We need a small electric aircraft for our university flying team, and I'd like you to design it. It's a fixed-wing glider with one ducted fan: launched from a rail, climbing in bursts, gliding, then landing on its belly on short grass, with no wheels. The students want live forward video, telemetry and an autopilot, plus 0.3 kg of their own instruments in the nose. We'll build two a year. The work goes to a small prototype shop that has no composite lay-up, and its powder printer takes nothing longer than about 350 mm.

Keep it under 2.2 m span, 1.8 m length and 8.5 kg ready to fly. No part of the wing may be longer than 1.5 m once it's taken apart, or it won't go in the car. Fan power is 3.3 kW at 30.4 V, which suits our chargers. I want at least four minutes of full power per flight, used in climbs of about 20 seconds. Top speed is 35 m/s, or 20 m/s with full flap, and it has to stand 5 g in a pull-out. Our launch rail is 5 m long and also pulls 5 g. Its sled holds the aircraft by the ends of two 10 mm cross bars, 164 mm long and 255 mm apart, and gives a few millimetres in height.

Two things matter to me on the ground. If the main battery burns, the fire has to stay away from the electronics and the gas has to go outside. And the students must be able to swap batteries at the field with the wing on, and to stop the fan with a pin while the controls stay live.

## Design

**What the rail and the speeds ask for**

A pull of 5 g over 5 m gives √(2 × 5 × 9.81 × 5) = 22 m/s at the end of the rail. My mass budget is 6.5 kg. Small aircraft grow, so I size the loads for about 7.5 kg. The wing has about 0.44 m². At a lift coefficient of 0.95 it stalls near 17 m/s, which leaves 5 m/s in hand as it leaves the rail.

The launch load is 190 N on each cross bar. In a 5 g pull-out the wing lifts 7.5 × 5 × 9.81 = 368 N.

**Keeping the fan out of the grass**

The fan could sit in the fuselage or above it. Inside, its 98 mm shroud needs an intake through the frames and an exhaust pipe of about 89 mm, so the tail boom could not taper to 28 mm. I put the fan on a pylon behind the wing, in clean air and clear of the ground.

A 45 N thrust, 91 mm above the middle of the pylon's bolts, makes 4.1 N m. The 57 mm long aluminium pylon passes this to two aluminium frames as a couple of 72 N.

Up there the inlet is within reach of a hand, and a bare fan would take fingers. A cone of square stainless wire, whose flats weld well, covers it. Its gaps are under 8 mm, which let a fingertip in by about 20 mm, and the blades turn over 30 mm behind. The cone has almost twice the area of the duct, so the air passes the wires more slowly. Four screws free it for work on the fan.

The price is a thrust line about 110 mm above the centre of gravity. Full power pushes the nose down with 45 × 0.11 = 5 N m. The tail, 1.03 m behind, must answer with 4.8 N. At 17 m/s that takes about 9 of the 15 degrees of up travel, an estimate still to be tested. A hinged elevator would need a larger angle for the same force, so the whole tailplane moves.

**A wing that fits the car**

A one-piece wing is too long. Two halves would put the joint where bending is greatest, about 85 N m at 5 g. I join the outer panels 650 mm from the middle, where it is 58 N × 0.163 m = 9.5 N m. The longest piece is then 1,300 mm.

The main spar is a bought carbon tube, 14 by 10 mm. At the root it sees 85,000 / 199 = 430 MPa, with the wing's own weight ignored. The tube must be bought with a stated compressive strength well above that, and the wing proof-loaded. The outer spars, 10 by 8 mm, telescope into it.

The skins are 0.9 mm ASA, vacuum-formed in hollow moulds so that the outside is the accurate face. Routed foam cores back them against wrinkling.

**A fuselage without lay-up**

Printed in nylon, the 1.4 m body would need at least four lengths, with joints in the slender boom. Instead, each side is one PETG forming behind the nose joint and a short one ahead of it, 1.2 mm thick in the finished shell, with 3 degrees of draft where the halves part. Bought glass strips, 25 by 0.4 mm, back the seams and stiffen the boom.

Flat frames are cheap to change at two aircraft a year, so they are laser-cut. Those that carry the launch bars, wing and pylon are aluminium; the others are plywood. Sculpted pieces are printed nylon, with holes to let the powder out. A flap is 574 mm long and exceeds the printer, so it is two halves bonded at the horn.

The launch bars are 7075 aluminium. With 95 N at each end, 60 mm beyond a screw hole, the drilled section sees about 110 MPa.

**A battery that may burn**

Four minutes at 3.3 kW is 220 Wh. The 30.4 V, 9 Ah pack holds 274 Wh, or five minutes. It lies in a folded and welded stainless box of 0.5 mm sheet on an aluminium base. Ceramic board, 13 mm thick, covers both ends and the top; 3 mm ceramic paper covers the sides. Board on the sides too would widen the box by 20 mm and cut through the legs of the frame at its front, which are about 8 mm wide at the box's shoulder.

A 16 mm vent leads overboard. If a venting cell reaches 7 kPa, the hood lifts with 0.007 × 162 × 112 = 127 N, shared by thirteen screws.

**Balance with and without instruments**

Three brass plates of about 0.1 kg each sit in the nose, and one comes off for each 0.1 kg of instruments. Flying with neither would move the centre of gravity some 16 mm aft. It lies only 14.5 mm ahead of the estimated neutral point at launch, and 9.5 mm at 35 m/s, so the plates are not optional. If they are forgotten, it leaves the rail unstable. A slot in the wing's lower skin, beside each root, marks the balance point, and the pale foam shows through it. The students must lift the aircraft there before every launch: the marks lie some 37 mm above the centre of gravity, so a shift of 16 mm drops the tail by over 20 degrees.

**Moving the surfaces**

The fan motor gives 0.72 N m at 38,000 rpm, or 2.9 kW at the shaft from 3.3 kW. It drives the impeller directly on two ball bearings.

Six equal servos give 0.25 N m continuously and 0.75 N m at stall.

- **Flaps:** taking the full dynamic pressure at mid-chord, 245 Pa × 0.0333 m² × 0.029 m = 0.24 N m at 20 m/s. At 35 m/s this would reach 0.72 N m, almost stall, hence the lower speed with full flap.
- **Ailerons and rudder:** about 0.15 N m each at 35 m/s.
- **Tailplane:** at 35 m/s and a lift coefficient of 0.8 it carries 750 Pa × 0.046 m² × 0.8 = 28 N, about 8 mm behind its pivot, or 0.22 N m. A 9 mm servo arm on a 14 mm crank raises the continuous torque to 0.39 N m.

The surfaces turn on 2 mm steel wires in nylon lugs; the tailplane turns on a 4 mm carbon shaft in plastic bushes.

Heat is the trap in the long elevator rod. Over 890 mm, a PETG boom outgrows an aluminium rod by about 0.8 mm in 20 K, which is over 3 degrees at the crank. So the elevator servo floats on a nylon leaf, and a carbon guide tube anchored near the tail sets its place.

**Leads and the stop pin**

The main leads leave the battery aft, more than 240 mm behind the compass. They pass a fuse link, a drawer plug and the pin-operated switch on their way to the speed controller. A separate 14.8 V pack feeds the electronics, so the pin stops only the fan. If that pack failed in the air, all six servos would stop with it. So an isolated 60 W converter draws on the main pack ahead of the pin's switch, and holds 13.2 V ready behind a diode. The autopilot turns for home below 14.4 V, and so it does on this supply. With the rest of the electronics, six servos stalled at once would ask for 62 W, slightly more than the converter gives, so a larger one is needed, or an overload could cut all the controls. It idles on the main pack while the sled is in, so the sled comes out after the day's flying. Two 5 A converters supply three servos each, which draw 3.6 A if all three stall. The nose's leads pass the battery through a 12 mm hole in each of two frames.

**Assembly and field service**

Four frames slide onto the floor tray, and the fan and pylon join them with two more. Formers and seam strips follow, then the shells close over them. Most of the electronics go in afterwards, through the nose or the wing's opening. The wing slides forward, puts its two dowels into a frame and takes two M5 bolts.

To change batteries, the students put the pin in, undo one screw and slide the nose off. They part one plug, undo two screws and draw the sled forward; the main plug parts by itself. Both packs come out together and can be charged as they are. Changing the small pack takes four more screws; the main one takes seventeen, because its lined box must be opened.

**Against the brief**

- **Span, length, wing pieces:** met, at 2,000, 1,617 and 1,300 mm against 2,200, 1,800 and 1,500.
- **Mass:** to be weighed. The budget is 6.5 kg, but the pieces add up nearer 7.5 kg, leaving 1 kg under the 8.5 kg limit for leads and glue.
- **Instruments, 0.3 kg:** met for weight, in place of the brass plates. Only about 0.15 litres are free there, so bulky instruments won't fit. At 0.3 kg that asks for 2 kg per litre; will the students' instruments be that dense? The autopilot, at 73 g in 84 cm³, has only 0.9. If theirs are like it, the nose must grow, and the length limit leaves 183 mm for that.
- **3.3 kW at 30.4 V, four minutes:** not yet met with a reserve. The pack gives five minutes from full to empty, but only 7.2 Ah × 60 / 110 A = 3.9 if a fifth of the charge is kept back to spare the cells. That misses four, so the pack needs more capacity; or would you take a smaller reserve? Heating in 20 s climbs is open too.
- **Launch bars:** met, at 10 by 164 mm and 255 mm apart; their heights differ by 1.6 mm.
- **5 g launch and pull-out:** to be tested. At launch the pack presses on the box's thin rear wall with 74 N, which is my main doubt. Its bending must be worked out, and the wall ribbed if it yields.
- **35 m/s, and 20 with full flap:** to be tested. The tailplane has no mass balance, and flutter is open. It must be worked out before fast flight, and may call for a weight ahead of the pivot.
- **Video, telemetry, autopilot:** fitted; radio reach is to be tested.
- **Belly landing:** to be tested. The tail skeg keeps the tailplane's tips clear only to about 5 degrees of bank, and less with down elevator. The bar ends stand out 24 to 30 mm on each side, 6 to 8 mm above the belly line. Grass can catch them there, so they need ramps in front, and the tail a deeper skeg or guarded tips.
- **Battery fire:** vent and lining are there; to be tested. But the cooling scoop faces forward 200 mm behind the vent and can swallow its gas, so one must change sides. Under the cells, 1 mm of aluminium backs the paper and could melt; it needs a steel sheet.
- **Battery swap at the field:** can be met only by changing the whole sled. Opening the fire box is bench work, so each aircraft needs a second lined box on its own base, with a charged pack inside, which isn't in the model yet. One screw frees the nose, two free the sled, and two more move the nose bay over; the wing stays on.
- **Stop pin:** met. The servos have a second supply that the pin leaves live, and the fan's inlet has its guard. With both, the pieces come to 7.48 kg before leads and glue, so the loads, sized for 7.5 kg, must be worked again at the weighed mass, and the guard's loss of thrust has to be measured.
- **Two a year, in this shop:** met for the printer, with no lay-up and no printed piece over 300 mm against 350; the moulds are the only large tooling. Can the shop form a shell 1,157 mm long?

design.py (build123d, millimetres) builds the pieces and their assembly, and ends with product, the parts list, where each made piece names the folder of its shop programs. Its other words: bodies: what moves as one, the first standing still; joins: how the copies of a body hold; joints: a tree, each at 0 in the pose drawn; loops: pins that close a linkage; cables: drawn only; order: each copy with the way it comes from, and how far; show: about six seconds of the product at work; yearly: how many are made in a year; spec: the ratings, loads, sizes and flows of such a product; drives: what moves each axis; tools: tool points with their payload; balances: it walks, flies, swims or balances. Part 1 of 4:

FILE: design.py
"""Ducted-fan glider UAV. Airframe pieces are built about the aircraft's datum: x aft from the nose, y to starboard, z up from the nose tip."""
import functools
import math
from bisect import bisect
from itertools import accumulate

from build123d import *


GLUE = 0.15  # bond line
SEAM = 0.08  # trimming allowance on each edge of a formed shell
CLEAR = {2: 2.4, 3: 3.4, 4: 4.5, 5: 5.5}  # clearance holes, by thread
COUNTERSINK = {2: 4.6, 3: 6.8, 4: 9}  # for ISO 10642 heads
PILOT = 1.7  # for the 2.2 tapping screws
PIVOT_HOLE = 2.03  # reamed, for hinge wires, clevis screws and the drive pin
CLINCH_HOLE = 6.4  # for M5 self-clinching nuts
INSERT = {3: (4, 4)}  # heat-set inserts, by thread: diameter, length

BELLY = 31
POD = [  # x, half width, keel, crown, widest line, fullness of the belly
    (3, 5.5, -5.5, 5.5, 0, 2), (8, 10, -8.5, 10, 0, 2), (20, 17, -12.5, 18, 1, 2.1), (45, 28, -17, 31, 2, 2.3), (95, 43.5, -23, 51, 5, 2.5),
    (150, 55, -26, 68, 7, 2.6), (201, 63.5, -28, 81, 9, 2.7), (276, 73, -30, 94.5, 11, 2.7), (333, 76.5, -BELLY, 101, 11, 2.7),
    (400, 77.5, -BELLY, 105.5, 11, 2.7), (460, 77.5, -30.5, 108, 11, 2.7), (510, 77, -30, 107, 11, 2.7), (560, 76.5, -29, 103, 11, 2.7),
    (620, 75, -27.5, 96, 11, 2.7), (715, 69, -25.5, 84, 11, 2.6), (800, 60, -24, 72.5, 10, 2.4), (945, 45, -21.5, 54, 8, 2.2),
    (1120, 31, -19, 35.5, 4, 2), (1294, 20, -17, 20, 0, 2), (1400, 14, -15.5, 12.5, -1.5, 2)]
POD_WALL = 1.2
POD_DRAFT = math.tan(math.radians(3))  # at crown and keel, where the halves part
NOSE_TIP, NOSE_JOINT, BOOM_END, BOOM_Z = POD[0][0], 243, POD[-1][0], POD[-1][4]
WINDOW_R, WINDOW_FLAT, WINDOW_PLUG = POD[0][1], 3, (6.6, 2)  # the nose window is a plane pane with a rounded rim
WINDOW_DEPTH = (WINDOW_R ** 2 + NOSE_TIP ** 2 - WINDOW_FLAT ** 2) / (2 * NOSE_TIP)  # of the rim's centre, behind the flat
TAPE_W, TAPE_T = 25, 0.4  # glass strips inside the seams, which also stiffen the boom
COLLAR_X, COLLAR_WALL = (237, 249), 1.4
LATCH_X, LATCH_Z = 234, 54  # the screw that locks the sliding nose
SADDLE_X, SADDLE_Z, SADDLE_WALL, SADDLE_CORNER = (333, 676), 68, 1.5, 6
SADDLE_JOINT = 630  # the saddle's tail comes off over the wing bolts
FRAME_X = (95, 201, 276, 391, 504, 617, 707, 767)
FRAME_T, FRAME_TOP = 3, 67
FRAME_RIM, FRAME_HEAD = 8, 50  # frames 7 and 8 are rings, with a solid head for the pylon
CABLE_HOLE, CABLE_HOLE_D = (41, 55), 12  # in frames 3 and 4
VENT_D, VENT_BORE, VENT_Z, VENT_Y, VENT_SEAL = 22, 16, 28, (59.5, 77.5), 24  # the battery's overboard vent, to starboard
VENT_X = FRAME_X[3] - GLUE - VENT_D / 2
PROBE_X, PROBE_Z, SAFETY_X, MASTER_X, MASTER_D, SIDE_Z = 290, 28, 480, 530, 12, 11  # airspeed probe, safety pin socket and avionics switch, to starboard
SCOOP_X, SCOOP_D, SCOOP_WALL, SCOOP_END, SCOOP_FLANGE = 580, 26, 1, 38, 38  # cooling air for the speed controller, to starboard
AIR_OUTLETS, AIR_OUTLET_D = [(788, 0), (788, 22), (808, 11)], 14
FORMER_X, FORMER_T = (830, 1120, 1347), 2  # clear formers in the boom
ANCHOR_X, ANCHOR_T = 1318, 4  # the former that holds the push rod's guide; the spigot's is as thick
SOCKET_X, SOCKET_SCREW_X, SOCKET_SCREW_Y = 1385, 1392.5, 13.7  # the tail's screw, to starboard
SPIGOT_X, SPIGOT_D, SPIGOT_WALL, SPIGOT_CHAMFER = (1345, 1425), 22, 1, 0.5
BAND_WALL, BAND_L = 4, 8  # the spigot's wall stays thick round the screw
NOTCH_D = 16  # the cutter that leaves the ends of the pylon's slot

# Trays and racks
TRAY_Z, TRAY_T, TRAY_HALF, TRAY_NOSE_HALF, TRAY_EAR_HALF, TRAY_TAIL_HALF = -15, 6, 56.5, 53, 58, 45
FLOOR = TRAY_Z + TRAY_T
POST_D, POST_L, POST_CHAMFER, POST_TAP = 8, 30, 0.3, 10
POSTS = [(x, side * y) for x, y in ((456, 50), (541, 43), (611.5, 28)) for side in (1, -1)]
SHELF_X, SHELF_HALF, SHELF_T = (450, 616), 54, 4
SHELF = FLOOR + POST_L + SHELF_T
SCOOP_Z = SHELF - SHELF_T - 1 - SCOOP_D / 2  # its pipe passes free under the shelf, which unscrews
NOSE_SHELF_Z, NOSE_SHELF_T, NOSE_SHELF_HALF = 3, 5, (29, 51)
NOSE_SHELF = NOSE_SHELF_Z + NOSE_SHELF_T
NOSE_SCREWS = [(250.5, 20), (250.5, -20)]
TRIM_X, TRIM_HALF, TRIM_T, TRIM_PLATES = (99, 135), (30.5, 37.5), 5, 3  # on the nose shelf, behind frame 1
TRIM_SCREWS = [(112, 24), (112, -24)]
TONGUE_X, TONGUE_HALF, BASE_SCREWS = 222, 16, [(230, 8), (230, -8)]  # the battery sled is screwed down at its front, inside the sliding nose
SHELF_LEAD_HOLE, SHELF_HOLE_D = (228.5, 22), 7  # for the avionics pack's leads
TRAY_NUT_D = 5
LAUNCH_D, LAUNCH_L, LAUNCH_CHAMFER, LAUNCH_SCREW_Y = 10, 164, 1, 22
LAUNCH_Z = (-20.1, -18.5)
SEAT_T, SEAT_L, SEAT_H, SEAT_GROOVE, SEAT_SPACER = 6, 56, 9, 2, 8
LAUNCH_X = (FRAME_X[3] - SEAT_T + SEAT_GROOVE - LAUNCH_D / 2, FRAME_X[5] + FRAME_T + SEAT_SPACER + SEAT_T - SEAT_GROOVE + LAUNCH_D / 2)

BASE_X, BASE_T, BASE_LEAD_IN = (NOSE_JOINT, 438), 3, 4
BOX_X, BOX_HALF, BOX_SHOULDER, HUMP_HALF, BOX_TOP, BOX_WALL, BOX_BEND = (259, 421), 56, 44, 26.5, 69, 0.5, 1
BOX_Z = FLOOR + BASE_T
GASKET_T = 0.8  # ceramic paper of 1 mm over the whole mouth; the end walls' feet stand on the base, and set its squeeze
MOUTH_Z = BOX_Z + GASKET_T
LIP_ROOT, LIP_L, LIP_ANGLE, ROOF_LIP, SIDE_LIP = 1, 8, 25, (-22, 22), (14, 40)  # lead the sled under the frames and past the vent's seal
FOOT_L, FOOT_HOLE, FOOT_HOLE_D = 14, 7, 3.8  # the end walls' feet, which also stiffen their lower edges
SHELF_BLOCK = (13, 60, NOSE_SHELF_Z - BOX_Z - BOX_WALL)  # on the front wall's foot, under the nose shelf's tongue
FRONT_SCREWS, REAR_SCREWS = [(BOX_X[0] - FOOT_HOLE, y) for y in (-44, 44)], [(BOX_X[1] + FOOT_HOLE, y) for y in (-44, 0, 44)]
BOX_SCREWS = FRONT_SCREWS + REAR_SCREWS
LINER_T, PAPER_T, LINER_PLAY = 13, 3, 0.1  # ceramic board at both ends of the pack and over it, ceramic paper along its sides
LINER_IN = BOX_WALL + LINER_PLAY
LINED_X = (BOX_X[0] + LINER_IN + LINER_T + LINER_PLAY, BOX_X[1] - LINER_IN - LINER_T - LINER_PLAY)
BOX_MIDDLE = sum(BOX_X) / 2
NUT_BAR, BAR_HOLES = (LINED_X[1] - LINED_X[0], 5, 3), (-60, -20, 20, 60)  # brazed inside the lower edge of each side wall, and screwed down on the gasket
BAR_Y = BOX_HALF - LINER_IN - NUT_BAR[1] / 2
BAR_SCREWS = [(BOX_MIDDLE + x, side * BAR_Y) for side in (1, -1) for x in BAR_HOLES]
POCKET_CORNER = 4.5  # of milled pockets
FLOOR_POCKET, FLOOR_POCKETS, FLOOR_PITCH = (25, 99, 2), 5, 27  # in the base, filled with ceramic paper under the cells
FLOOR_POCKET_X = [BOX_MIDDLE + (k - (FLOOR_POCKETS - 1) / 2) * FLOOR_PITCH for k in range(FLOOR_POCKETS)]
PACK, PACK_TOP = (133, 94, 43.5), (43.5, 13.5)  # fourteen cells on edge and two lying on them; each stack may swell by a tenth
PAD, PAD_X, END_PAD_Z = (60, 24), 325, 26  # sponge pads centre the pack, and leave the gas a way round it
BUNG_Y, LEAD_SLOT_W, LEAD_SLOT_TOP = 21, 26, 10  # the pack's leads leave aft, away from the compass, through a slot that is open to the mouth
BUNG_LAP, BUNG_NECK, BUNG_SQUEEZE = 3, 3, 1  # the bung's shoulder inside the rear wall, its neck through it, and its oversize on the slot
POWER_D, PHASE_D, POWER_Y, POWER_Z, POWER_PITCH = 6.5, 5.5, 24, 1, 14  # 8 and 10 AWG, and their way along the floor

# The avionics pack lies in a steel tray under the nose shelf, away from the propulsion pack
AVIONICS_PACK, AVIONICS_PACK_AT = (100, 56, 20), (170, 0, -16.5)
PACK_POCKET = (AVIONICS_PACK[0] + 2, AVIONICS_PACK[1] + 2, 3)  # in the shelf's underside, where the cells may swell by a tenth
TRAY_PAD, TRAY_PAD_X = (12, 50), 41  # sponge holds the pack down at both ends
PACK_TRAY_T, PACK_TRAY_BEND, PACK_TRAY_PLAY, PACK_TRAY_RIM, PACK_TRAY_TAB = 0.8, 2, 0.3, 15, 26
EAR_X, EAR_Y, EAR_HOLES, EAR_HOLE_Y = (-24, 14), 41, (-18, 8), 36.5  # the tray's ears, from its middle
PACK_TRAY_INSIDE, PACK_TRAY_Z = [size / 2 + PACK_TRAY_PLAY for size in AVIONICS_PACK[:2]], AVIONICS_PACK_AT[2] - PACK_TRAY_T
PACK_TRAY_SCREWS = [(AVIONICS_PACK_AT[0] + x, side * EAR_HOLE_Y) for side in (1, -1) for x in EAR_HOLES]

# Modules: the middle of the underside, and length, width and height
CAMERA, CAMERA_AT, CAMERA_SCREW = (26, 21, 25), (55, 0, -10), (60, 2)
LENS_D, LENS_X = 6, 5.5  # its pinhole lens reaches to the nose window
VIDEO, VIDEO_AT = (35, 34, 13.5), (166.5, 0, NOSE_SHELF)
PUCK_D, PUCK_H, PUCK_AT = 72, 17, (164, 0, 33)
AUTOPILOT, AUTOPILOT_CUBE, AUTOPILOT_AT = (44, 92, 13), (38, 38, 22), (481.5, 0, SHELF)
MODEM, MODEM_AT = (70, 46, 13), (500, -28, FLOOR)
CONTROLLER, CONTROLLER_AT = (51, 70, 24), (580.5, 0, FLOOR)
RECEIVER, RECEIVER_AT = (22, 36, 10), (523, -19, SHELF)
THERMO, THERMO_AT = (22, 26, 8), (523, 17, SHELF)
PLUG, PLUG_AT, PLUG_NOSE, PLUG_SCREW_Y = (16, 38, 14), (450, POWER_Y, BOX_Z), (10, 30, 12), 15  # on the sled's tail; it mates as the sled slides home
PACK_SOCKET, PACK_SOCKET_AT, PACK_SOCKET_EAR, CONTACT_D = (18, 36, 20), (468, POWER_Y, FLOOR), 22, 6
PLUG_SCREWS = [(PLUG_AT[0], POWER_Y + side * PLUG_SCREW_Y) for side in (1, -1)]
PACK_SOCKET_SCREWS = [(PACK_SOCKET_AT[0] + 2, POWER_Y + side * PACK_SOCKET_EAR) for side in (1, -1)]
DSUB_FLANGE, DSUB_SHELL, DSUB_PITCH, DSUB_GAP = (39.1, 12.5, 0.8), (27.5, 10.7, 7), 33.3, 6  # D-sub shell size A: flange, rear shell, screw pitch, and the gap between mated flanges
NOSE_PLUG_AT, BRACKET_T = (211, 0, 19), 3  # on its bracket, in line with the window of frame 2, so that both wire faces are free
BALANCE, BALANCE_AT = (6, 26, 8), ((BOX_X[1], BUNG_Y, 27), (228, -38, NOSE_SHELF_Z))  # on the rear wall, and under the nose shelf
SWITCH, SWITCH_AT = (44, 28, 17), (508, POWER_Y, FLOOR)
SENSOR, SENSOR_AT = (10, 16, 19), (543, POWER_Y - POWER_PITCH / 2, FLOOR)
STANDBY, STANDBY_AT = (25.4, 12, 50.8), (FRAME_X[4] - 12.7, -63, -6)  # on the front of frame 5, to port, outside the tray
ANTENNA, ANTENNA_AT, ANTENNA_TILT, WINDOW_HALF = (82, 19), (214, 37.5), 21, 36
BOARD, BOARD_X, BOARD_FRONT, BOARD_LIFT = (72, 84, 1.6), 580, -39, 5
BOARD_HOLES = [(x, y) for x in (-29, 25) for y in (-38, 38)]
SERVO_PORTS = [(-33.5, y) for y in (-28, -16.8, -5.6, 5.6, 16.8, 28)]  # left aileron, left flap, elevator, rudder, right flap, right aileron
SIGNAL_PORT, PACK_PORT, LOGIC_PORT, VIDEO_PORT, STANDBY_PORT = (-20.5, 0), (27.5, 0), (-13, 37), (2, 37), (-13, -37)

WING_Z, WING_LE, WING_TE, WING_THICK, WING_CAMBER, TE_T = 90, 392, 621, 0.09, 0.01, 1
KEEL_HALF, ROOT_Y, PANEL_Y, AILERON_END, TIP_Y = 16, 74, 650, 898, 979
PLAN = [(PANEL_Y, WING_LE), (730, 402), (815, 416), (899, 435), (950, 452), (TIP_Y, 463)]  # y, leading edge
TIP = [(TIP_Y, PLAN[-1][1], 1), (986, 467, 0.95), (992, 475, 0.82), (997, 489, 0.58), (1000, 512, 0.25)]  # y, leading edge, share of the thickness
FENCE_Y, FENCE_T, FENCE_NOSE = 899, 2, 411
SKIN, SHELL = 0.9, 0.8  # formed skin and sintered wall
SPAR_X, SPAR_Z, SPAR_D, JOINER_D, JOINER_IN = 470, 1.7, 14, 10, 120
RIB_T, JOINT_RIB_T, WEB_T = 3, 12, 4
LEAD_HOLES = ((512, 9), (540, 9))  # x, diameter; a servo's plug passes
CHANNEL_W, CHANNEL_TOP, POCKET_TOP = 8, 5.5, 6.5  # the leads' channels and the servos' pockets in the cores
ALIGN_X, STRAP_X, STRAP_Z = 420, 444, -9.5  # dowel and strap at the panel joint
WING_DOWEL_Y, WING_DOWEL_Z, WING_BOLT_X, WING_BOLT_Y = 10, 79, 638, 12
PLATE_Z, TONGUE_TOP = 58, 74
CUP_X, CUP_D, CUP_Z, CUP_T, CUP_CHAMFER, CUP_SINK = 647, 18, 93, 3.5, 0.5, 6.72
FLAP_X, AILERON_X, FLAP_LIP, AILERON_LIP = 563, 581, 4.5, 3.7  # hinge lines, and where the skins end ahead of them
FLAP_Y, AILERON_Y = (ROOT_Y + PANEL_Y) / 2, (PANEL_Y + AILERON_END) / 2
FLAP_L, AILERON_L = 574, 246
FLAP_HINGES, AILERON_HINGES = (-250, -70, 70, 250), (-90, 90)  # from the middle
WIRE_D, LUG_BORE, LUG_LEAD_IN, LUG_R, LUG_W, LUG_REACH, PEG_D = 2, 2.05, 0.3, 2.3, 4, 8, 3
LUG_FOOT = (16, 5.8, 1.2)  # along the hinge, across it, thick
LUG_PLAY, LUG_GROWTH = 0.5, 0.0012  # beside each lug, and more for each millimetre from the horn, as nylon grows with heat
COUPLER, COUPLER_X, JOINT_WINDOW_Z = (8, 26, 2.7), LEAD_HOLES[1][0], (-2.2, 6)  # the aileron lead's plug at the panel joint
FLAP_DOWEL_X = 22

# Servos and linkages
SERVO_X, SERVO_Y, SERVO_T = (-6, 24), (-38.5, -3.5), 10
SERVO_LUGS, SERVO_LUG_Y, SERVO_LUG_T = (-9, 27), -17, 1.5
SERVO_TRAY_X, SERVO_TRAY_W, SERVO_TRAY_Z, LID_T = (-14.5, 32.5), 54, (-5.8, 5.5), 0.8
LID_SCREWS = [(-10.3, -39), (28.3, 5)]
WING_SERVO, WING_SERVO_TILT = (497, -0.6), 2.4
ARM, ARM_SHORT, ARM_T, ARM_LEAN = 16, 9, 2, 20
CLEVIS_W, CLEVIS_H, CLEVIS_L, ROD_INSET = 5.4, 4.4, 20, 12
TIP_RIB_Y = AILERON_END + 0.5

# Fan, nacelle and pylon
FAN_Z, INLET_X, SHROUD_END, SHROUD_BORE, SHROUD_D, HUB_D, BLADES = 156, 698, 786, 92, 98, 44, 8
NACELLE = [(INLET_X, 50.2), (701, 53.5), (708, 58), (720, 62.5), (740, 66.8), (763, 68.5), (792, 66.3), (826, 59), (860, 48)]  # x, radius
NOZZLE_D, NACELLE_WALL = 89, 1
SPINNER_X, HUB_X, BLADE_X = 678, (700, 745), (728, 744)
MOTOR_X, MOTOR_D, MOTOR_SHAFT, MOTOR_HOLES = (750, 822), 40, 5, 25
IMPELLER_WEB, ADAPTER_NOSE, SET_SCREW_X, SHROUD_SCREW_X, SHROUD_SCREW_R = (730, 736), 712, 742.5, 770, 52
VANES = (45, 135, 225, 315)
GUARD, GUARD_WIRE, GUARD_RIB = ((684, 24.2), (696, 58.7)), 1.2, 1.5  # the wire cone over the inlet: x and radius at both ends, and the widths of the square wire in its rings and ribs
GUARD_EYE, GUARD_EYE_R, GUARD_SEAT = (7, 1), 54.2, 707  # its screw eyes: diameter and thickness, distance from the fan's axis, and x of their seats in the nacelle's lip
PYLON_X, PYLON_W, PYLON_Z = (FRAME_X[6] + FRAME_T, FRAME_X[7]), 12, (55, 104.5)
PYLON_STEP, PYLON_BOLTS = (722, 96), (60, 69)
NACELLE_BOLTS, NACELLE_CHEEK = ((716, 100.5), (760, 92.5)), 9  # across the pylon, from starboard, outside the fuselage
PHASE_HOLES, PHASE_HOLE_D, PHASE_CHAMFER = (728, 738, 748), 8.5, 0.5  # a lead passes with its plug

# Tail
FIN = [  # z, leading edge, trailing edge, half thickness
    (-1, 1403, 1578, 10), (6, 1405, 1587, 10), (13, 1411, 1589, 9.8), (20, 1423, 1589, 9.4), (32, 1435, 1589, 8.9), (48, 1442, 1589, 8.4), (75, 1452, 1589, 7.7),
    (117, 1470, 1589, 6.4), (164, 1493, 1589, 5), (205, 1519, 1589, 3.6), (226, 1536, 1589, 2.8), (240, 1549, 1589, 2.1), (249, 1563, 1589, 1.5), (254, 1577, 1589, 0.9)]
FIN_FOOT = [(BOOM_END, 14, -15.5, 12.5), (1440, 13, -15, 13), (1480, 11.5, -14.5, 12), (1515, 9.5, -13.5, 10), (1546, 6.5, -12, 6)]  # x, half width, bottom, top
BAY_X, BAY_Z, BAY_FLOOR = (1483.5, 1531), (5, 57), 4.6
FIN_SERVO, FIN_ARM_Z = (1496, 0.6), 52.5
RUDDER_X, RUDDER_NOSE, RUDDER_LUGS, RUDDER_WIRE = 1550, 4.7, (12, 100, 185), 200  # the rudder's hinge
TAIL_Z, TAIL_THICK, ELEVATOR = -15.5, 0.07, (-15, 8)  # most of the travel is upward, against the high thrust line
TAIL = [(0.2, 1497, 1617), (45, 1499, 1615), (90, 1503, 1612), (150, 1513, 1607), (200, 1529, 1601), (225, 1543, 1597), (238, 1556, 1594), (245, 1570, 1591), (247, 1580, 1590)]  # y, leading edge, trailing edge
PIVOT_X, DRIVE_PIN_X, CRANK_ARM, TAIL_SHAFT, DRIVE_PIN, SKEG_HALF = 1527, 1541, 14, (4, 120), (2, 40), 6  # the tailplane is all-moving
SKEG_X, SKEG_ROOT, SKEG_SOLE, SKEG_T = (1550, 1563), -22, -40, 7  # keeps the tailplane's tips off the ground to 5 degrees of bank
RUDDER_FOOT = (1558, 5)  # rises from that x to that z at the trailing edge, clear of the raised tailplane
PUSH_Z, PUSH_D = TAIL_Z + CRANK_ARM, 5  # the push rod is aluminium, and grows with heat as much as what lies outside its carbon guide
PUSH_ROOM, CRANK_ROOM = 3.9, 7  # in the fin: below the push rod's axis, for its lock nut at any angle, and ahead of the pivot, for the bellcrank at full up
ELEVATOR_SERVO = (637, PUSH_Z + ARM_SHORT - 0.3)  # the arm's arc straddles the guide's axis
GUIDE_X, GUIDE_D, GUIDE_BORE, GUIDE_SEAT = (666, ANCHOR_X + ANCHOR_T + 2), 7, 6, 14  # the push rod's guide tube

X, Y, Z = Vector(1, 0, 0), Vector(0, 1, 0), Vector(0, 0, 1)
CUT = Mode.SUBTRACT


def between(rows, at):
    """The row at that place, on smooth curves that pass through the given rows and never overshoot them."""
    k = min(max(bisect([row[0] for row in rows], at) - 1, 0), len(rows) - 2)

    def slope(i, j):
        p, q = ((rows[n + 1][j] - rows[n][j]) / (rows[n + 1][0] - rows[n][0]) for n in (max(i - 1, 0), min(i, len(rows) - 2)))
        return 2 * p * q / (p + q) if p * q > 0 else 0

    h = rows[k + 1][0] - rows[k][0]
    t = (at - rows[k][0]) / h
    return [(1 - t) ** 2 * ((1 + 2 * t) * rows[k][j] + t * h * slope(k, j)) + t * t * ((3 - 2 * t) * rows[k + 1][j] + (t - 1) * h * slope(k + 1, j)) for j in range(1, len(rows[0]))]


def steps(first, last, count, power=1):
    return [first + (last - first) * (k / count) ** power for k in range(count + 1)]


def eased(first, last, count):
    """Steps that lie closer toward both ends."""
    return [first + (last - first) * (t - math.sin(2 * math.pi * t) / 9) for t in steps(0, 1, count)]


def curve(points, ways=None):
    """A spline with evenly spaced knots, so that like sections loft cleanly."""
    return Edge.make_spline([Vector(p) for p in points], ways, parameters=list(range(len(points))), scale=False)


def closed(*edges):
    """The face inside these edges, with straight lines across the gaps between them."""
    gaps = [(a @ 1, b @ 0) for a, b in zip(edges, edges[1:] + edges[:1])]
    return Face(Wire([e for edge, (p, q) in zip(edges, gaps) for e in ([edge, Edge.make_line(p, q)] if (p - q).length > 1e-6 else [edge])]))


def block(x, y, z, mode=Mode.ADD):
    """A box between three pairs of coordinates, in the part being built."""
    with Locations((min(x), min(y), min(z))):
        Box(abs(x[1] - x[0]), abs(y[1] - y[0]), abs(z[1] - z[0]), align=Align.MIN, mode=mode)


def boss(at, way, d, length, mode=Mode.ADD):
    """A cylinder from that point along that way, in the part being built."""
    with Locations(Plane(at, z_dir=way).location):
        Cylinder(d / 2, length, align=(Align.CENTER, Align.CENTER, Align.MIN), mode=mode)


def bore(at, way, d, depth):
    boss(at, way, d, depth, CUT)


def lead_in(at, way, d, size=0.4):
    """The chamfer at the mouth of a bore."""
    with Locations(Plane(at, z_dir=way).location):
        Cone(d / 2 + size, d / 2 - size, 2 * size, align=(Align.CENTER, Align.CENTER, Align.MIN), mode=CUT)


def drilled(at, way, d, depth, point=140):
    """A blind hole that ends in the drill's point."""
    bore(at, way, d, depth)
    with Locations(Plane(Vector(at) + way * depth, z_dir=way).location):
        Cone(d / 2, 0, d / 2 / math.tan(math.radians(point / 2)), align=(Align.CENTER, Align.CENTER, Align.MIN), mode=CUT)


def both_sides(half, mode=Mode.ADD):
    """A polygon that is symmetric about its second axis, from its right half."""
    Polygon(*half, *[(-u, v) for u, v in half[::-1] if u], align=None, mode=mode)


def circles(places, d, mode=CUT):
    with Locations(*places):
        Circle(d / 2, mode=mode)


def window(u, v, r=0, mode=CUT):
    """A rectangle between two pairs of coordinates, in the sketch being built."""
    with Locations(((u[0] + u[1]) / 2, (v[0] + v[1]) / 2)):
        RectangleRounded(u[1] - u[0], v[1] - v[0], r, mode=mode) if r else Rectangle(u[1] - u[0], v[1] - v[0], mode=mode)


def side_view(y):
    """The plane at that y in which a sketch has the aircraft's x and z; it extrudes to port."""
    return Plane.XZ.offset(-y)


def turned(profile, axis=Axis.Z):
    """A solid of revolution: (radius, z) about Z, or (x, radius) about X."""
    with BuildPart() as piece:
        with BuildSketch(Plane.XZ):
            Polygon(*profile, align=None)
        revolve(axis=axis)
    return piece.part


def tube(d, inside, length):
    with BuildPart() as piece:
        with BuildSketch():
            Circle(d / 2)
            if inside:
                Circle(inside / 2, mode=CUT)
        extrude(amount=length)
    return piece.part


# ---------------------------------------------------------------- fuselage shells

def pod_sizes(x, inset=0):
    sizes, ahead, behind = between(POD, x), between(POD, x - 0.2), between(POD, x + 0.2)
    return [v + way * inset * math.hypot(1, (b - a) / 0.4) for v, way, a, b in zip(sizes, (-1, 1, -1, 0, 0), ahead, behind)]


def pod_point(sizes, angle):
    """y and z on the starboard outline; the angle runs from 0 at the crown to pi at the keel."""
    half, keel, crown, widest, full = sizes
    s, c = abs(math.sin(angle)), math.cos(angle)
    n, rise = (2, crown - widest) if c > 0 else (full, widest - keel)
    k = (s ** n + abs(c) ** n) ** (-1 / n)
    return SEAM + (half - SEAM) * s * k, widest + (rise - POD_DRAFT * half * s * k) * c * k


def pod_side(x, z, inset=0):
    """The half width at that height."""
    sizes, low, high = pod_sizes(x, inset), 0, math.pi
    for _ in range(30):
        angle = (low + high) / 2
        low, high = (angle, high) if pod_point(sizes, angle)[1] > z else (low, angle)
    return pod_point(sizes, angle)[0]


def on_skin(x, z):
    """A point on the starboard side, and the way out of the skin there."""
    y = pod_side(x, z)
    return Vector(x, y, z), Vector(y - pod_side(x + 1, z), 1, pod_side(x, z - 0.5) - pod_side(x, z + 0.5)).normalized()


def pod_curve(sizes, lay, upward=False):
    """The starboard outline from crown to keel; lay puts its y and z in space."""
    fine = [Vector(lay(*pod_point(sizes, a))) for a in steps(0, math.pi, 360)]
    run = [0, *accumulate((b - a).length for a, b in zip(fine, fine[1:]))]
    spots = [(bisect(run, s) - 1, s) for s in steps(0, run[-1], 16)[1:-1]]
    points = [fine[0], *(fine[i] + (fine[i + 1] - fine[i]) * ((s - run[i]) / (run[i + 1] - run[i])) for i, s in spots), fine[-1]]
    ways = [(Vector(lay(way, -POD_DRAFT)) - Vector(lay(0, 0))).normalized() * (run[-1] / 16) for way in (1, -1)]
    return curve(points[::-1], [-w for w in ways[::-1]]) if upward else curve(points, ways)


def shell_section(x):
    return closed(pod_curve(pod_sizes(x), lambda y, z: (x, y, z)), pod_curve(pod_sizes(x, POD_WALL), lambda y, z: (x, y, z), True))


def pod_section(x, inset):
    sizes = pod_sizes(x, inset)
    return closed(pod_curve(sizes, lambda y, z: (x, y, z)), pod_curve(sizes, lambda y, z: (x, -y, z), True))


def frame_outline(x, thickness, play=GLUE):
    """What fits inside the shell at both faces of a flat frame; the sketch has the aircraft's y and z."""
    a, b = pod_sizes(x, POD_WALL + play), pod_sizes(x + thickness, POD_WALL + play)
    sizes = [min(a[0], b[0]), max(a[1], b[1]), min(a[2], b[2]), (a[3] + b[3]) / 2, min(a[4], b[4])]
    return closed(pod_curve(sizes, lambda y, z: (-y, z, 0)), pod_curve(sizes, lambda y, z: (y, z, 0), True))


NOSE_STATIONS = steps(NOSE_TIP + SEAM, NOSE_JOINT - 2 * SEAM, 16, 1.7)
POD_STATIONS = eased(NOSE_JOINT + SEAM, BOOM_END - SEAM, 38)
PYLON_SLOT = [(x, between(POD, x)[2] + 3.4) for x in (PYLON_X[0] + 5, PYLON_X[1] - 5)]  # the centres of its ends
POD_HOLES = [(x, z, LAUNCH_D + 0.4) for x, z in zip(LAUNCH_X, LAUNCH_Z)]  # x, z, diameter
STARBOARD_HOLES = [(VENT_X, VENT_Z, VENT_D + 0.3), (PROBE_X, PROBE_Z, 4.3), (SAFETY_X, SIDE_Z, 8.3), (MASTER_X, SIDE_Z, MASTER_D + 0.3), (SCOOP_X, SCOOP_Z, SCOOP_D + 0.3),
                   *((x, z, AIR_OUTLET_D) for x, z in AIR_OUTLETS), (SOCKET_SCREW_X, BOOM_Z, 10), (ELEVATOR_SERVO[0], PUSH_Z, 9)]  # the last lets a driver reach the elevator's clevis
LATCH_AT, LATCH_OUT = on_skin(LATCH_X, LATCH_Z)
LATCH_BOSS = LATCH_AT - LATCH_OUT * (POD_WALL + 2 * GLUE)


@functools.cache
def nose_half():
    with BuildPart() as half:
        loft([shell_section(x) for x in NOSE_STATIONS])
    return half.part


def make_nose_right():
    with BuildPart() as half:
        add(nose_half())
        bore(LATCH_AT + LATCH_OUT, -LATCH_OUT, CLEAR[3], 4)
    return half.part


def make_nose_left():
    return mirror(nose_half(), Plane.XZ)


def make_nose_window():
    plug, length = WINDOW_PLUG[0] / 2, WINDOW_PLUG[1]
    with BuildPart() as window_:
        with BuildSketch(Plane.XZ):
            with BuildLine():
                RadiusArc((WINDOW_FLAT, NOSE_TIP), (WINDOW_R, 0), math.hypot(WINDOW_FLAT, WINDOW_DEPTH))
                Polyline((WINDOW_R, 0), (plug, 0), (plug, -length), (0, -length), (0, NOSE_TIP), (WINDOW_FLAT, NOSE_TIP))
            make_face()
        revolve(axis=Axis.Z)
    return window_.part


@functools.cache
def pod_half():
    with BuildPart() as half:
        loft([shell_section(x) for x in POD_STATIONS])
        with BuildSketch(side_view(90)):
            window(SADDLE_X, (SADDLE_Z, 130), SADDLE_CORNER, Mode.ADD)
            for x, z, d in POD_HOLES:
                circles([(x, z)], d, Mode.ADD)
        extrude(amount=91, mode=CUT)
        with BuildSketch(side_view(PYLON_W / 2 + 0.3)):
            SlotCenterPoint((Vector(PYLON_SLOT[0]) + Vector(PYLON_SLOT[1])) / 2, PYLON_SLOT[1], NOTCH_D)
        extrude(amount=PYLON_W, mode=CUT)
    return half.part


def make_pod_right():
    with BuildPart() as half:
        add(pod_half())
        for x, z, d in STARBOARD_HOLES:
            bore((x, 90, z), -Y, d, 90)
    return half.part


def make_pod_left():
    return mirror(pod_half(), Plane.XZ)


def tape_curve(x, inset, seam):
    """Across the seam at the crown (0) or the keel (pi), from port to starboard."""
    sizes = pod_sizes(x, inset)
    low, high = 0, math.pi / 2
    for _ in range(30):
        reach = (low + high) / 2
        low, high = (reach, high) if math.dist(pod_point(sizes, abs(seam - reach)), pod_point(sizes, seam)) < TAPE_W / 2 else (low, reach)
    half = [pod_point(sizes, abs(seam - reach * share)) for share in steps(1 / 7, 1, 3)]
    return [(x, -y, z) for y, z in half[::-1]] + [(x, y, z) for y, z in half]


def seam_tape(first, last, seam):
    with BuildPart() as tape:
        loft([closed(curve(tape_curve(x, POD_WALL + GLUE, seam)), curve(tape_curve(x, POD_WALL + GLUE + TAPE_T, seam)[::-1])) for x in steps(first, last, max(round((last - first) / 25), 6))])
    return tape.part


TAPES = {"Keel tape": (COLLAR_X[1] + 1, SOCKET_X - 1, math.pi), "Boom tape": (FRAME_X[7] + FRAME_T + 2, SOCKET_X - 1, 0), "Crown tape": (COLLAR_X[1] + 1, SADDLE_X[0] - 1, 0),
         "Nose keel tape": (30, COLLAR_X[0] - 1, math.pi), "Nose crown tape": (30, COLLAR_X[0] - 1, 0)}


def make_air_scoop():
    """A hood that faces forward, on a pipe that blows across the speed controller's fins. Only its flange is bonded, to the shell."""
    inside, stations = SCOOP_D - 2 * SCOOP_WALL, steps(SCOOP_X - SCOOP_FLANGE, SCOOP_X + SCOOP_FLANGE, 4)
    hood = Vector(SCOOP_X, pod_side(SCOOP_X, SCOOP_Z) + 2, SCOOP_Z)
    with BuildPart() as flange:
        loft([pod_section(x, -GLUE - POD_WALL) for x in stations])
        boss(hood + Y * 5, -Y, SCOOP_FLANGE, SCOOP_D, Mode.INTERSECT)
        loft([pod_section(x, -GLUE) for x in stations], mode=CUT)
    with BuildPart() as scoop:
        with BuildSketch(Plane(hood, x_dir=X, z_dir=Z)):
            Circle(SCOOP_D / 2)
            Circle(inside / 2, mode=CUT)
            window((0, SCOOP_D), (0, SCOOP_D), mode=Mode.INTERSECT)
        revolve(axis=Axis(hood, Y))
        block((0, SCOOP_X), (0, 100), (-20, 40), CUT)
        boss(hood, -Y, SCOOP_D, hood.Y - SCOOP_END)
        add(flange.part)
        bore(hood, -Y, inside, hood.Y - SCOOP_END)
    return scoop.part


def make_collar():
    with BuildPart() as collar:
        loft([pod_section(x, POD_WALL + GLUE) for x in steps(*COLLAR_X, 2)])
        with BuildPart(mode=CUT):
            loft([pod_section(x, POD_WALL + GLUE + COLLAR_WALL) for x in steps(COLLAR_X[0] - 1, COLLAR_X[1] + 1, 2)])
            for side in (1, -1):  # ledges under the floor tray
                block((COLLAR_X[0] - 2, COLLAR_X[1] + 2), (side * 42, side * 70), (-40, TRAY_Z), CUT)
        with BuildSketch(Plane(LATCH_BOSS, x_dir=X - LATCH_OUT * LATCH_OUT.X, z_dir=-LATCH_OUT)):  # the latch screw's lug runs back across the collar
            Circle(4.5)
            window((0, COLLAR_X[1] - LATCH_X - 2), (-4.5, 4.5), mode=Mode.ADD)
        extrude(amount=6)
        bore(LATCH_AT, -LATCH_OUT, INSERT[3][0], 9)
    return collar.part


def make_boom_socket():
    with BuildPart() as socket:
        loft([pod_section(x, POD_WALL + GLUE) for x in steps(SOCKET_X, BOOM_END, 2)])
        bore((SOCKET_X, 0, BOOM_Z), X, SPIGOT_D + 0.1, BOOM_END - SOCKET_X)
        lead_in((BOOM_END, 0, BOOM_Z), -X, SPIGOT_D + 0.1, 0.3)
        bore((SOCKET_SCREW_X, 0, BOOM_Z), Y, CLEAR[4], 20)
        lead_in((SOCKET_SCREW_X, SOCKET_SCREW_Y, BOOM_Z), -Y, CLEAR[4], (COUNTERSINK[4] - CLEAR[4]) / 2)  # the head's cone keys the tail against turning
    return socket.part


# ---------------------------------------------------------------- aerofoils

def thickness(u, chord, half):
    """Half the thickness of a four-digit aerofoil at that share of its chord, with a blunt trailing edge."""
    return 10 * half * (0.2969 * math.sqrt(u) - 0.126 * u - 0.3516 * u ** 2 + 0.2843 * u ** 3 - 0.1036 * u ** 4) + TE_T / 2 * u ** 2


def foil_point(u, side, le, te, half, camber=0, inset=0):
    def on(v):
        return Vector(le + v * (te - le), 4 * camber * v * (1 - v) * (te - le) + side * thickness(v, te - le, half))
    along = (on(u + 1e-4) - on(u - 1e-4)).normalized() if u else Vector(0, side)
    return on(u) + Vector(along.Y, -along.X) * (side * inset)


CHORD_SHARES = steps(0, 1, 14, 2)


def foil(plane, le, te, half, camber=0, inset=0):
    """The section in that plane."""
    upper, lower = ([plane.from_local_coords(foil_point(u, side, le, te, half, camber, inset)) for u in CHORD_SHARES] for side in (1, -1))
    return closed(curve(upper[::-1] + lower[1:]))


def foil_core(plane, le, te, half, camber=0, wall=SHELL, end=None):
    """The room inside a section's wall, blunt at both ends."""
    def room(u):
        rate = (thickness(u + 1e-3, te - le, half) - thickness(u, te - le, half)) / (1e-3 * (te - le))
        return thickness(u, te - le, half) - wall * math.hypot(1, rate)
    inside = [u for u in steps(0, 1, 1000) if room(u) > 0.8]
    shares = steps(inside[0], (end - le) / (te - le) if end else inside[-1], 12, 1.6)
    upper, lower = ([plane.from_local_coords((le + u * (te - le), 4 * camber * u * (1 - u) * (te - le) + side * room(u))) for u in shares] for side in (1, -1))
    return closed(curve(lower), curve(upper[::-1]))


def wing_sizes(y):
    le = between(PLAN, y)[0] if y > PANEL_Y else WING_LE
    return le, WING_TE, WING_THICK * (WING_TE - le) / 2, WING_CAMBER


def wing_height(x, y, side, inset=0):
    """z of the upper (1) or lower (-1) surface, or of the mean line (0), above the chord."""
    le, te, half, camber = wing_sizes(y)
    u = (x - le) / (te - le)
    return 4 * camber * u * (1 - u) * (te - le) + side * (thickness(u, te - le, half) - inset)


FLAP_Z, AILERON_Z = (round(wing_height(x, 0, 0), 1) for x in (FLAP_X, AILERON_X))


# ---------------------------------------------------------------- saddle

def saddle_section(x, inset):
    half = [pod_point(pod_sizes(x, inset), a) for a in steps(0.12, 1.2, 7)]
    return closed(curve([(x, -y, z) for y, z in half[::-1]] + [(x, y, z) for y, z in half]))


def root_fillet_section(u, side):
    """Across the fillet between the wing and the saddle: wide at the nose and underneath, fading out on top."""
    r = between([(0, 6), (0.05, 3.2), (0.2, 0.6)] if side > 0 else [(0, 6), (0.4, 6), (1, 1.5)], u)[0]
    inner, corner, outer = (foil_point(u, side, *wing_sizes(0), inset) + Vector(0, WING_Z) for inset in (0.4, -0.7, -0.7 - r))
    root, rim = (pod_side(p.X, p.Y) for p in (corner, outer))
    on_pod, on_wing = Vector(outer.X, rim - 0.5, outer.Y), Vector(corner.X, root + r + 1, corner.Y)
    hollow = (on_pod + on_wing) / 4 + Vector(corner.X, root + 0.3, corner.Y) / 2
    return closed(curve([on_pod, hollow, on_wing]), Edge.make_line((inner.X, on_wing.Y, inner.Y), (inner.X, min(root, rim) - 2.5, inner.Y)))


@functools.cache
def saddle_shell():
    with BuildPart() as shell:
        loft([saddle_section(x, 0) for x in steps(SADDLE_X[0] - 2, SADDLE_X[1] + 2, 10)])
        loft([saddle_section(x, SADDLE_WALL) for x in steps(SADDLE_X[0] - 4, SADDLE_X[1] + 4, 10)], mode=CUT)
        with BuildSketch(side_view(90)):
            window((SADDLE_X[0] + 0.3, SADDLE_X[1] - 0.3), (SADDLE_Z + 0.3, 130), SADDLE_CORNER, Mode.ADD)
        extrude(amount=180, mode=Mode.INTERSECT)
    return shell.part


def make_saddle():
    shares = steps(0, 0.96, 30, 2)
    root_fillet = Solid.make_loft([root_fillet_section(u, side).outer_wire() for side, run in ((1, shares[13::-1]), (-1, shares[1:])) for u in run])
    with BuildPart() as saddle:
        add(saddle_shell())
        block((SADDLE_JOINT, SADDLE_X[1]), (-90, 90), (0, 130), CUT)
        add([root_fillet, root_fillet.mirror(Plane.XZ)])
        for side in (1, -1):
            extrude(foil(side_view(side * (KEEL_HALF - GLUE)).shift_origin((0, side * (KEEL_HALF - GLUE), WING_Z)), *wing_sizes(0), -GLUE), 80, dir=Y * side, mode=CUT)
    return saddle.part


def make_saddle_tail():
    seat = CUP_Z - CUP_T
    with BuildPart() as cover:
        add(saddle_shell())
        block((SADDLE_X[0], SADDLE_JOINT + 0.2), (-90, 90), (0, 130), CUT)
        boss((CUP_X, 0, seat - 1.5), Z, CUP_D + 3, 2.3)
        boss((CUP_X, 0, TONGUE_TOP), Z, 8, seat - TONGUE_TOP)
        bore((CUP_X, 0, seat), Z, CUP_D + 0.3, 10)
        bore((CUP_X, 0, TONGUE_TOP), Z, CLEAR[3], 20)
    return cover.part


def make_cup_washer():
    with BuildPart() as washer:
        add(tube(CUP_D, CLEAR[3], CUP_T))
        chamfer(washer.edges().filter_by(GeomType.CIRCLE).group_by(Axis.Z)[-1].sort_by(SortBy.RADIUS)[-1], CUP_CHAMFER)
        lead_in((0, 0, CUP_T), -Z, CLEAR[3], (CUP_SINK - CLEAR[3]) / 2)
    return washer.part


def make_wing_keel():
    nose, floor = FRAME_X[3] + FRAME_T, BOX_TOP + 1
    spar = (SPAR_X, WING_Z + SPAR_Z)
    with BuildPart() as keel:
        with BuildSketch(side_view(KEEL_HALF)):
            Polygon((nose, floor), (SADDLE_JOINT, floor), (SADDLE_JOINT, 86), (560, 96), (500, 101.5), (450, 101.5), (412, 97), (nose, 88), align=None)
        extrude(amount=2 * KEEL_HALF)
        with BuildSketch(side_view(KEEL_HALF - 2.5)):  # open underneath, for the servo leads
            Polygon((nose + 20, floor - 1), (SADDLE_JOINT - 14, floor - 1), (SADDLE_JOINT - 14, 86), (560, 94), (500, 99.5), (450, 99.5), (nose + 20, 95), align=None)
            circles([spar], SPAR_D + 6)
        extrude(amount=2 * KEEL_HALF - 5, mode=CUT)
        block((FRAME_X[5] + 7, CUP_X + 8), (-WING_BOLT_Y - 7, WING_BOLT_Y + 7), (PLATE_Z + FRAME_T, TONGUE_TOP))
        bore((spar[0], -KEEL_HALF, spar[1]), Y, SPAR_D + 0.1, 2 * KEEL_HALF)
        for x, d in LEAD_HOLES:
            bore((x, -KEEL_HALF, WING_Z + wing_height(x, 0, 0)), Y, d, 2 * KEEL_HALF)
        for side in (1, -1):
            lead_in((spar[0], side * KEEL_HALF, spar[1]), -Y * side, SPAR_D + 0.1)
            bore((nose, side * WING_DOWEL_Y, WING_DOWEL_Z), X, 6.1, 16)
            lead_in((nose, side * WING_DOWEL_Y, WING_DOWEL_Z), X, 6.1)
        with BuildSketch(Plane.XY.offset(TONGUE_TOP)):  # slots take up the error in length from the dowels
            with Locations((WING_BOLT_X, WING_BOLT_Y), (WING_BOLT_X, -WING_BOLT_Y)):
                SlotCenterToCenter(2, CLEAR[5])
        extrude(amount=-20, mode=CUT)
        bore((CUP_X, 0, TONGUE_TOP), -Z, INSERT[3][0], 9)
    return keel.part


# ---------------------------------------------------------------- wing; z = 0 is the chord, y = 0 the aircraft's middle

def make_root_stub():
    half = (ROOT_Y - KEEL_HALF) / 2
    with BuildPart() as stub:
        extrude(foil(side_view(half), *wing_sizes(0)), 2 * half, dir=-Y)
        extrude(foil_core(side_view(half - 1.5), *wing_sizes(0), 1.1), 2 * half - 3, dir=-Y, mode=CUT)
        boss((SPAR_X, -half, SPAR_Z), Y, SPAR_D + 2.4, 2 * half)
        block((SPAR_X - 1, SPAR_X + 1), (-half, half), (wing_height(SPAR_X, 0, -1, 0.5), wing_height(SPAR_X, 0, 1, 0.5)))
        bore((SPAR_X, -half, SPAR_Z), Y, SPAR_D + 0.1, 2 * half)
        for x, d in (*LEAD_HOLES, (ALIGN_X, 8)):
            bore((x, -half, wing_height(x, 0, 0)), Y, d, 2 * half)
        for side in (1, -1):
            lead_in((SPAR_X, side * half, SPAR_Z), -Y * side, SPAR_D + 0.1)
    return stub.part


def skin_curve(y, side, inset):
    """The upper or lower surface, from the leading edge aft."""
    return [side_view(y).from_local_coords(foil_point(u, side, *wing_sizes(y), inset)) for u in CHORD_SHARES]


def skin_section(y, side):
    outer, inner = skin_curve(y, side, 0), skin_curve(y, side, SKIN)
    return closed(curve(outer), curve(inner[::-1]))


INNER_SPAN = (ROOT_Y + SEAM, PANEL_Y - 2 * SEAM)
OUTER_STATIONS = eased(PANEL_Y + 2 * SEAM, TIP_Y - SEAM, 12)
AILERON_CUTOUT = ((AILERON_X - AILERON_LIP, WING_TE + 10), (PANEL_Y - 10, AILERON_END), 1.5)  # x, y, corner


def servo_opening(y):
    return (WING_SERVO[0] + SERVO_TRAY_X[0] - 0.6, WING_SERVO[0] + SERVO_TRAY_X[1] + 0.8), (y + SERVO_LUG_Y - SERVO_TRAY_W / 2 - 0.5, y + SERVO_LUG_Y + SERVO_TRAY_W / 2 + 0.5), 1.5


STRAP_OPENING = ((STRAP_X - 5.6, STRAP_X + 5.6), (PANEL_Y - JOINT_RIB_T - 1, PANEL_Y + JOINT_RIB_T + 1), 1.5)


def inner_skin(side, openings=()):
    with BuildPart() as skin:
        extrude(skin_section(0, side).moved(Pos(0, INNER_SPAN[0])), INNER_SPAN[1] - INNER_SPAN[0], dir=Y)
        block((WING_LE - 1, FLAP_X - FLAP_LIP), (0, TIP_Y), (side * SEAM, side * 20), Mode.INTERSECT)
        for x, y, r in openings:
            with BuildSketch():
                window(x, y, r, Mode.ADD)
            extrude(amount=20, both=True, mode=CUT)
    return skin.part

def outer_skin(side, openings=()):
    with BuildPart() as skin:
        loft([skin_section(y, side) for y in OUTER_STATIONS])
        block((WING_LE - 1, WING_TE + 1), (0, TIP_Y), (side * SEAM, side * 20), Mode.INTERSECT)
        for x, y, r in openings:
            with BuildSketch():
                window(x, y, r, Mode.ADD)
            extrude(amount=20, both=True, mode=CUT)
    return skin.part


BALANCE_MARK = ((495.5, 497.5), (80, 100), 0.9)  # a slot at the balance point, where the pale core shows
INNER_OPENINGS = (servo_opening(FLAP_Y), STRAP_OPENING, BALANCE_MARK)
OUTER_OPENINGS = (servo_opening(AILERON_Y), STRAP_OPENING, AILERON_CUTOUT)


def make_inner_top_skin():
    return inner_skin(1)


def make_inner_bottom_skin_right():
    return inner_skin(-1, INNER_OPENINGS)


def make_inner_bottom_skin_left():
    return mirror(make_inner_bottom_skin_right(), Plane.XZ)


def make_outer_top_skin_right():
    return outer_skin(1, [AILERON_CUTOUT])


def make_outer_top_skin_left():
    return mirror(make_outer_top_skin_right(), Plane.XZ)


def make_outer_bottom_skin_right():
    return outer_skin(-1, OUTER_OPENINGS)


def make_outer_bottom_skin_left():
    return mirror(make_outer_bottom_skin_right(), Plane.XZ)


FLAP_WEB_X, AILERON_WEB_X = (x - LUG_REACH - WEB_T for x in (FLAP_X, AILERON_X))


def rib(y, end, spar, lead_holes):
    """A flat rib that fits the skins at its outboard face; the sketch has the aircraft's x and z."""
    le = wing_sizes(y + RIB_T)[0]
    with BuildPart() as piece:
        with BuildSketch():
            add(foil_core(Plane.XY, *wing_sizes(y + RIB_T), SKIN + GLUE, end))
            circles([(SPAR_X, SPAR_Z)], spar + 0.15)
            for x, d in lead_holes:
                circles([(x, wing_height(x, y, 0))], d)
            if SPAR_X - le > 50:
                with Locations(((le + SPAR_X) / 2 + 2, wing_height(le + 30, y, 0))):
                    SlotOverall(SPAR_X - le - 32, 8, mode=CUT)
        extrude(amount=RIB_T)
    return piece.part


def make_inner_rib():
    return rib(ROOT_Y, FLAP_WEB_X, SPAR_D, LEAD_HOLES)


def make_outer_rib_c():
    return rib(TIP_RIB_Y, None, JOINER_D, LEAD_HOLES[:1])


def tray_pocket(y):
    return (WING_SERVO[0] + SERVO_TRAY_X[0] - 2.5, WING_SERVO[0] + SERVO_TRAY_X[1] + 2.5), (y + SERVO_LUG_Y - SERVO_TRAY_W / 2 - GLUE, y + SERVO_LUG_Y + SERVO_TRAY_W / 2 + GLUE), CHANNEL_W / 2


# The cores: their stations, where they end at the rear web, the spar, the servo's pocket, and the leads' channels
(NEAR_LEAD, _), (FAR_LEAD, _) = LEAD_HOLES
INNER_CORE = ((ROOT_Y + RIB_T + GLUE, PANEL_Y - JOINT_RIB_T - GLUE), FLAP_WEB_X - GLUE, SPAR_D, tray_pocket(FLAP_Y),
              [[(NEAR_LEAD, ROOT_Y - 5), (NEAR_LEAD, FLAP_Y + SERVO_LUG_Y)], [(FAR_LEAD, ROOT_Y - 5), (FAR_LEAD, PANEL_Y)]])
OUTER_CORE = (steps(PANEL_Y + JOINT_RIB_T + GLUE, TIP_RIB_Y - GLUE, 6), AILERON_WEB_X - GLUE, JOINER_D, tray_pocket(AILERON_Y),
              [[(FAR_LEAD, PANEL_Y), (FAR_LEAD, PANEL_Y + 30), (NEAR_LEAD, PANEL_Y + 70), (NEAR_LEAD, AILERON_Y + SERVO_LUG_Y)]])


def core_blank(stations, end):
    with BuildPart() as blank:
        loft([foil_core(side_view(y), *wing_sizes(y), SKIN + GLUE, end) for y in stations])
    return blank.part


def wing_core(stations, end, spar, pocket, channels):
    """Rigid polystyrene foam of 30 kg/m3. It backs the skins and their seam at the leading edge; all its slots are open below"""
    with BuildPart() as core:
        add(core_blank(stations, end))
        with BuildSketch(side_view(TIP_Y)):
            with Locations((SPAR_X, SPAR_Z - 10)):
                SlotCenterToCenter(20, spar + 2 * GLUE, rotation=90)
        extrude(amount=TIP_Y, mode=CUT)
        with BuildSketch(level(CHANNEL_TOP)):
            for run in channels:
                for a, b in zip(run, run[1:]):
                    SlotCenterPoint((Vector(a) + Vector(b)) / 2, b, CHANNEL_W)
        extrude(amount=-20, mode=CUT)
        with BuildSketch(level(POCKET_TOP)):
            window(*pocket, Mode.ADD)
        extrude(amount=-20, mode=CUT)
    return core.part


def make_inner_core_right():
    return wing_core(*INNER_CORE)


def make_inner_core_left():
    return mirror(make_inner_core_right(), Plane.XZ)


def make_outer_core_right():
    return wing_core(*OUTER_CORE)


def make_outer_core_left():
    return mirror(make_outer_core_right(), Plane.XZ)


def joint_rib(span, end, spar, dowel):
    """A thick rib at the panel joint, with the seats of spar and dowel, and a pad for the strap."""
    mid = sum(span) / 2
    with BuildPart() as piece:
        loft([foil_core(side_view(y), *wing_sizes(y), SKIN + GLUE, end) for y in span])
        block((STRAP_X - 5, STRAP_X + 5), span, (STRAP_Z, 0))
        bore((STRAP_X, mid, STRAP_Z), Z, INSERT[3][0], 7)
        for x, z, d in ((SPAR_X, SPAR_Z, spar + 0.1), (ALIGN_X, 1, dowel)):
            bore((x, span[0], z), Y, d, JOINT_RIB_T)
            lead_in((x, span[0], z), Y, d, 0.3)
            lead_in((x, span[1], z), -Y, d, 0.3)
        with BuildSketch(side_view(span[1])):
            window((SPAR_X + 14, COUPLER_X + COUPLER[0]), JOINT_WINDOW_Z, 4, Mode.ADD)
        extrude(amount=JOINT_RIB_T, mode=CUT)
    return piece.part


def make_inner_joint_rib():
    return joint_rib((PANEL_Y - JOINT_RIB_T, PANEL_Y), FLAP_WEB_X, SPAR_D, 4.2)


def make_outer_joint_rib_right():
    return joint_rib((PANEL_Y, PANEL_Y + JOINT_RIB_T), AILERON_WEB_X, JOINER_D, 4.1)


def make_outer_joint_rib_left():
    return mirror(make_outer_joint_rib_right(), Plane.XZ)


def make_strap():
    with BuildPart() as strap:
        with BuildSketch():
            SlotOverall(JOINT_RIB_T + 10, 10, rotation=90)
            circles([(0, JOINT_RIB_T / 2), (0, -JOINT_RIB_T / 2)], CLEAR[3])
        extrude(amount=1)
    return strap.part


def web_outline(x, z, stations):
    """The section of a rear web, bevelled to both skins, about the foot of the hinge pegs."""
    def height(at, side):
        return side * min(side * wing_height(at, y, side, SKIN + GLUE) for y in stations) - z
    return [(at - x - WEB_T, round(height(at, side), 2)) for at, side in ((x, -1), (x + WEB_T, -1), (x + WEB_T, 1), (x, 1))]


FLAP_WEB = (web_outline(FLAP_WEB_X, FLAP_Z, [0]), PANEL_Y - ROOT_Y, FLAP_HINGES)  # outline, length, peg holes
AILERON_WEB = (web_outline(AILERON_WEB_X, AILERON_Z, [PANEL_Y, AILERON_Y, AILERON_END]), AILERON_END - PANEL_Y, AILERON_HINGES)


def rear_web(outline, length, pegs):
    with BuildPart() as web:
        with BuildSketch(Plane.XZ):
            Polygon(*outline, align=None)
        extrude(amount=length / 2, both=True)
        for y in pegs:
            bore((0, y, 0), -X, PEG_D + 0.1, WEB_T)
    return web.part


def make_flap_web():
    return rear_web(*FLAP_WEB)


def make_aileron_web():
    return rear_web(*AILERON_WEB)


def make_wing_tip_right():
    with BuildPart() as tip:
        loft([foil(side_view(y), le, WING_TE, share * wing_sizes(TIP_Y)[2], WING_CAMBER) for y, le, share in TIP])
        extrude(foil_core(side_view(TIP_Y), *wing_sizes(TIP_Y), SKIN + GLUE), 10, dir=-Y)  # plug, bonded between the skins
        loft([foil_core(side_view(y), le + 3, WING_TE, share * wing_sizes(TIP_Y)[2], WING_CAMBER, 2.2) for y, le, share in ((TIP_Y - 11, *TIP[0][1:]), TIP[1], TIP[2])], ruled=True, mode=CUT)
    return tip.part


def make_wing_tip_left():
    return mirror(make_wing_tip_right(), Plane.XZ)


def make_fence():
    y = FENCE_Y - FENCE_T / 2
    top, bottom = (486, wing_height(486, y, 1, -1.1)), (468, wing_height(468, y, -1, -1.1))
    with BuildPart() as fence:
        with BuildSketch():
            with BuildLine():
                Spline(top, (455, 10), (428, 7), (414, 3), (FENCE_NOSE, -0.5), (414, -4), (428, -7.5), (450, -8.5), bottom)
                Polyline(bottom, (bottom[0], 0), (top[0], 0), top)
            make_face()
            add(foil(Plane.XY, *wing_sizes(y), -GLUE), mode=CUT)
        extrude(amount=FENCE_T)
    return fence.part


# ---------------------------------------------------------------- control surfaces, about their hinge lines

def surface_section(plane, x, z, wall=0):
    """The wing's section behind a hinge line, with a round nose; with wall, the room inside it."""
    end = WING_TE - (14 if wall else 0)
    upper, lower = ([Vector(at - x, wing_height(at, 0, side, wall) - z) for at in steps(x, end, 2)] for side in (1, -1))
    nose = [lower[0], Vector((lower[0].Y - upper[0].Y) / 2, 0), upper[0]]
    return closed(*(Edge.make_three_point_arc(*(plane.from_local_coords(p) for p in arc)) for arc in (upper, lower[::-1], nose)))


def lug_room(plane, up, down):
    """The room in which a hinge lug swings."""
    r = LUG_R + 0.4
    def turn(x, y, angle):
        return plane.from_local_coords(Vector(x, y).rotate(Axis.Z, angle))
    return closed(Edge.make_three_point_arc(turn(-1.9, 1.9, -up), turn(r, 0, 0), turn(-1.9, -1.9, down)), Edge.make_three_point_arc(turn(-9, -1.9, down), turn(-9.2, 0, 0), turn(-9, 1.9, -up)))


def horn_tang(plane, play=0):
    return closed(*(Edge.make_line(plane.from_local_coords(a), plane.from_local_coords(b)) for a, b in (((-9, -9), (13 + play, -9)), ((13 + play, 1 + play), (0, 2.4 + play)), ((-3, 2.4 + play), (-9, 2.4 + play)))))
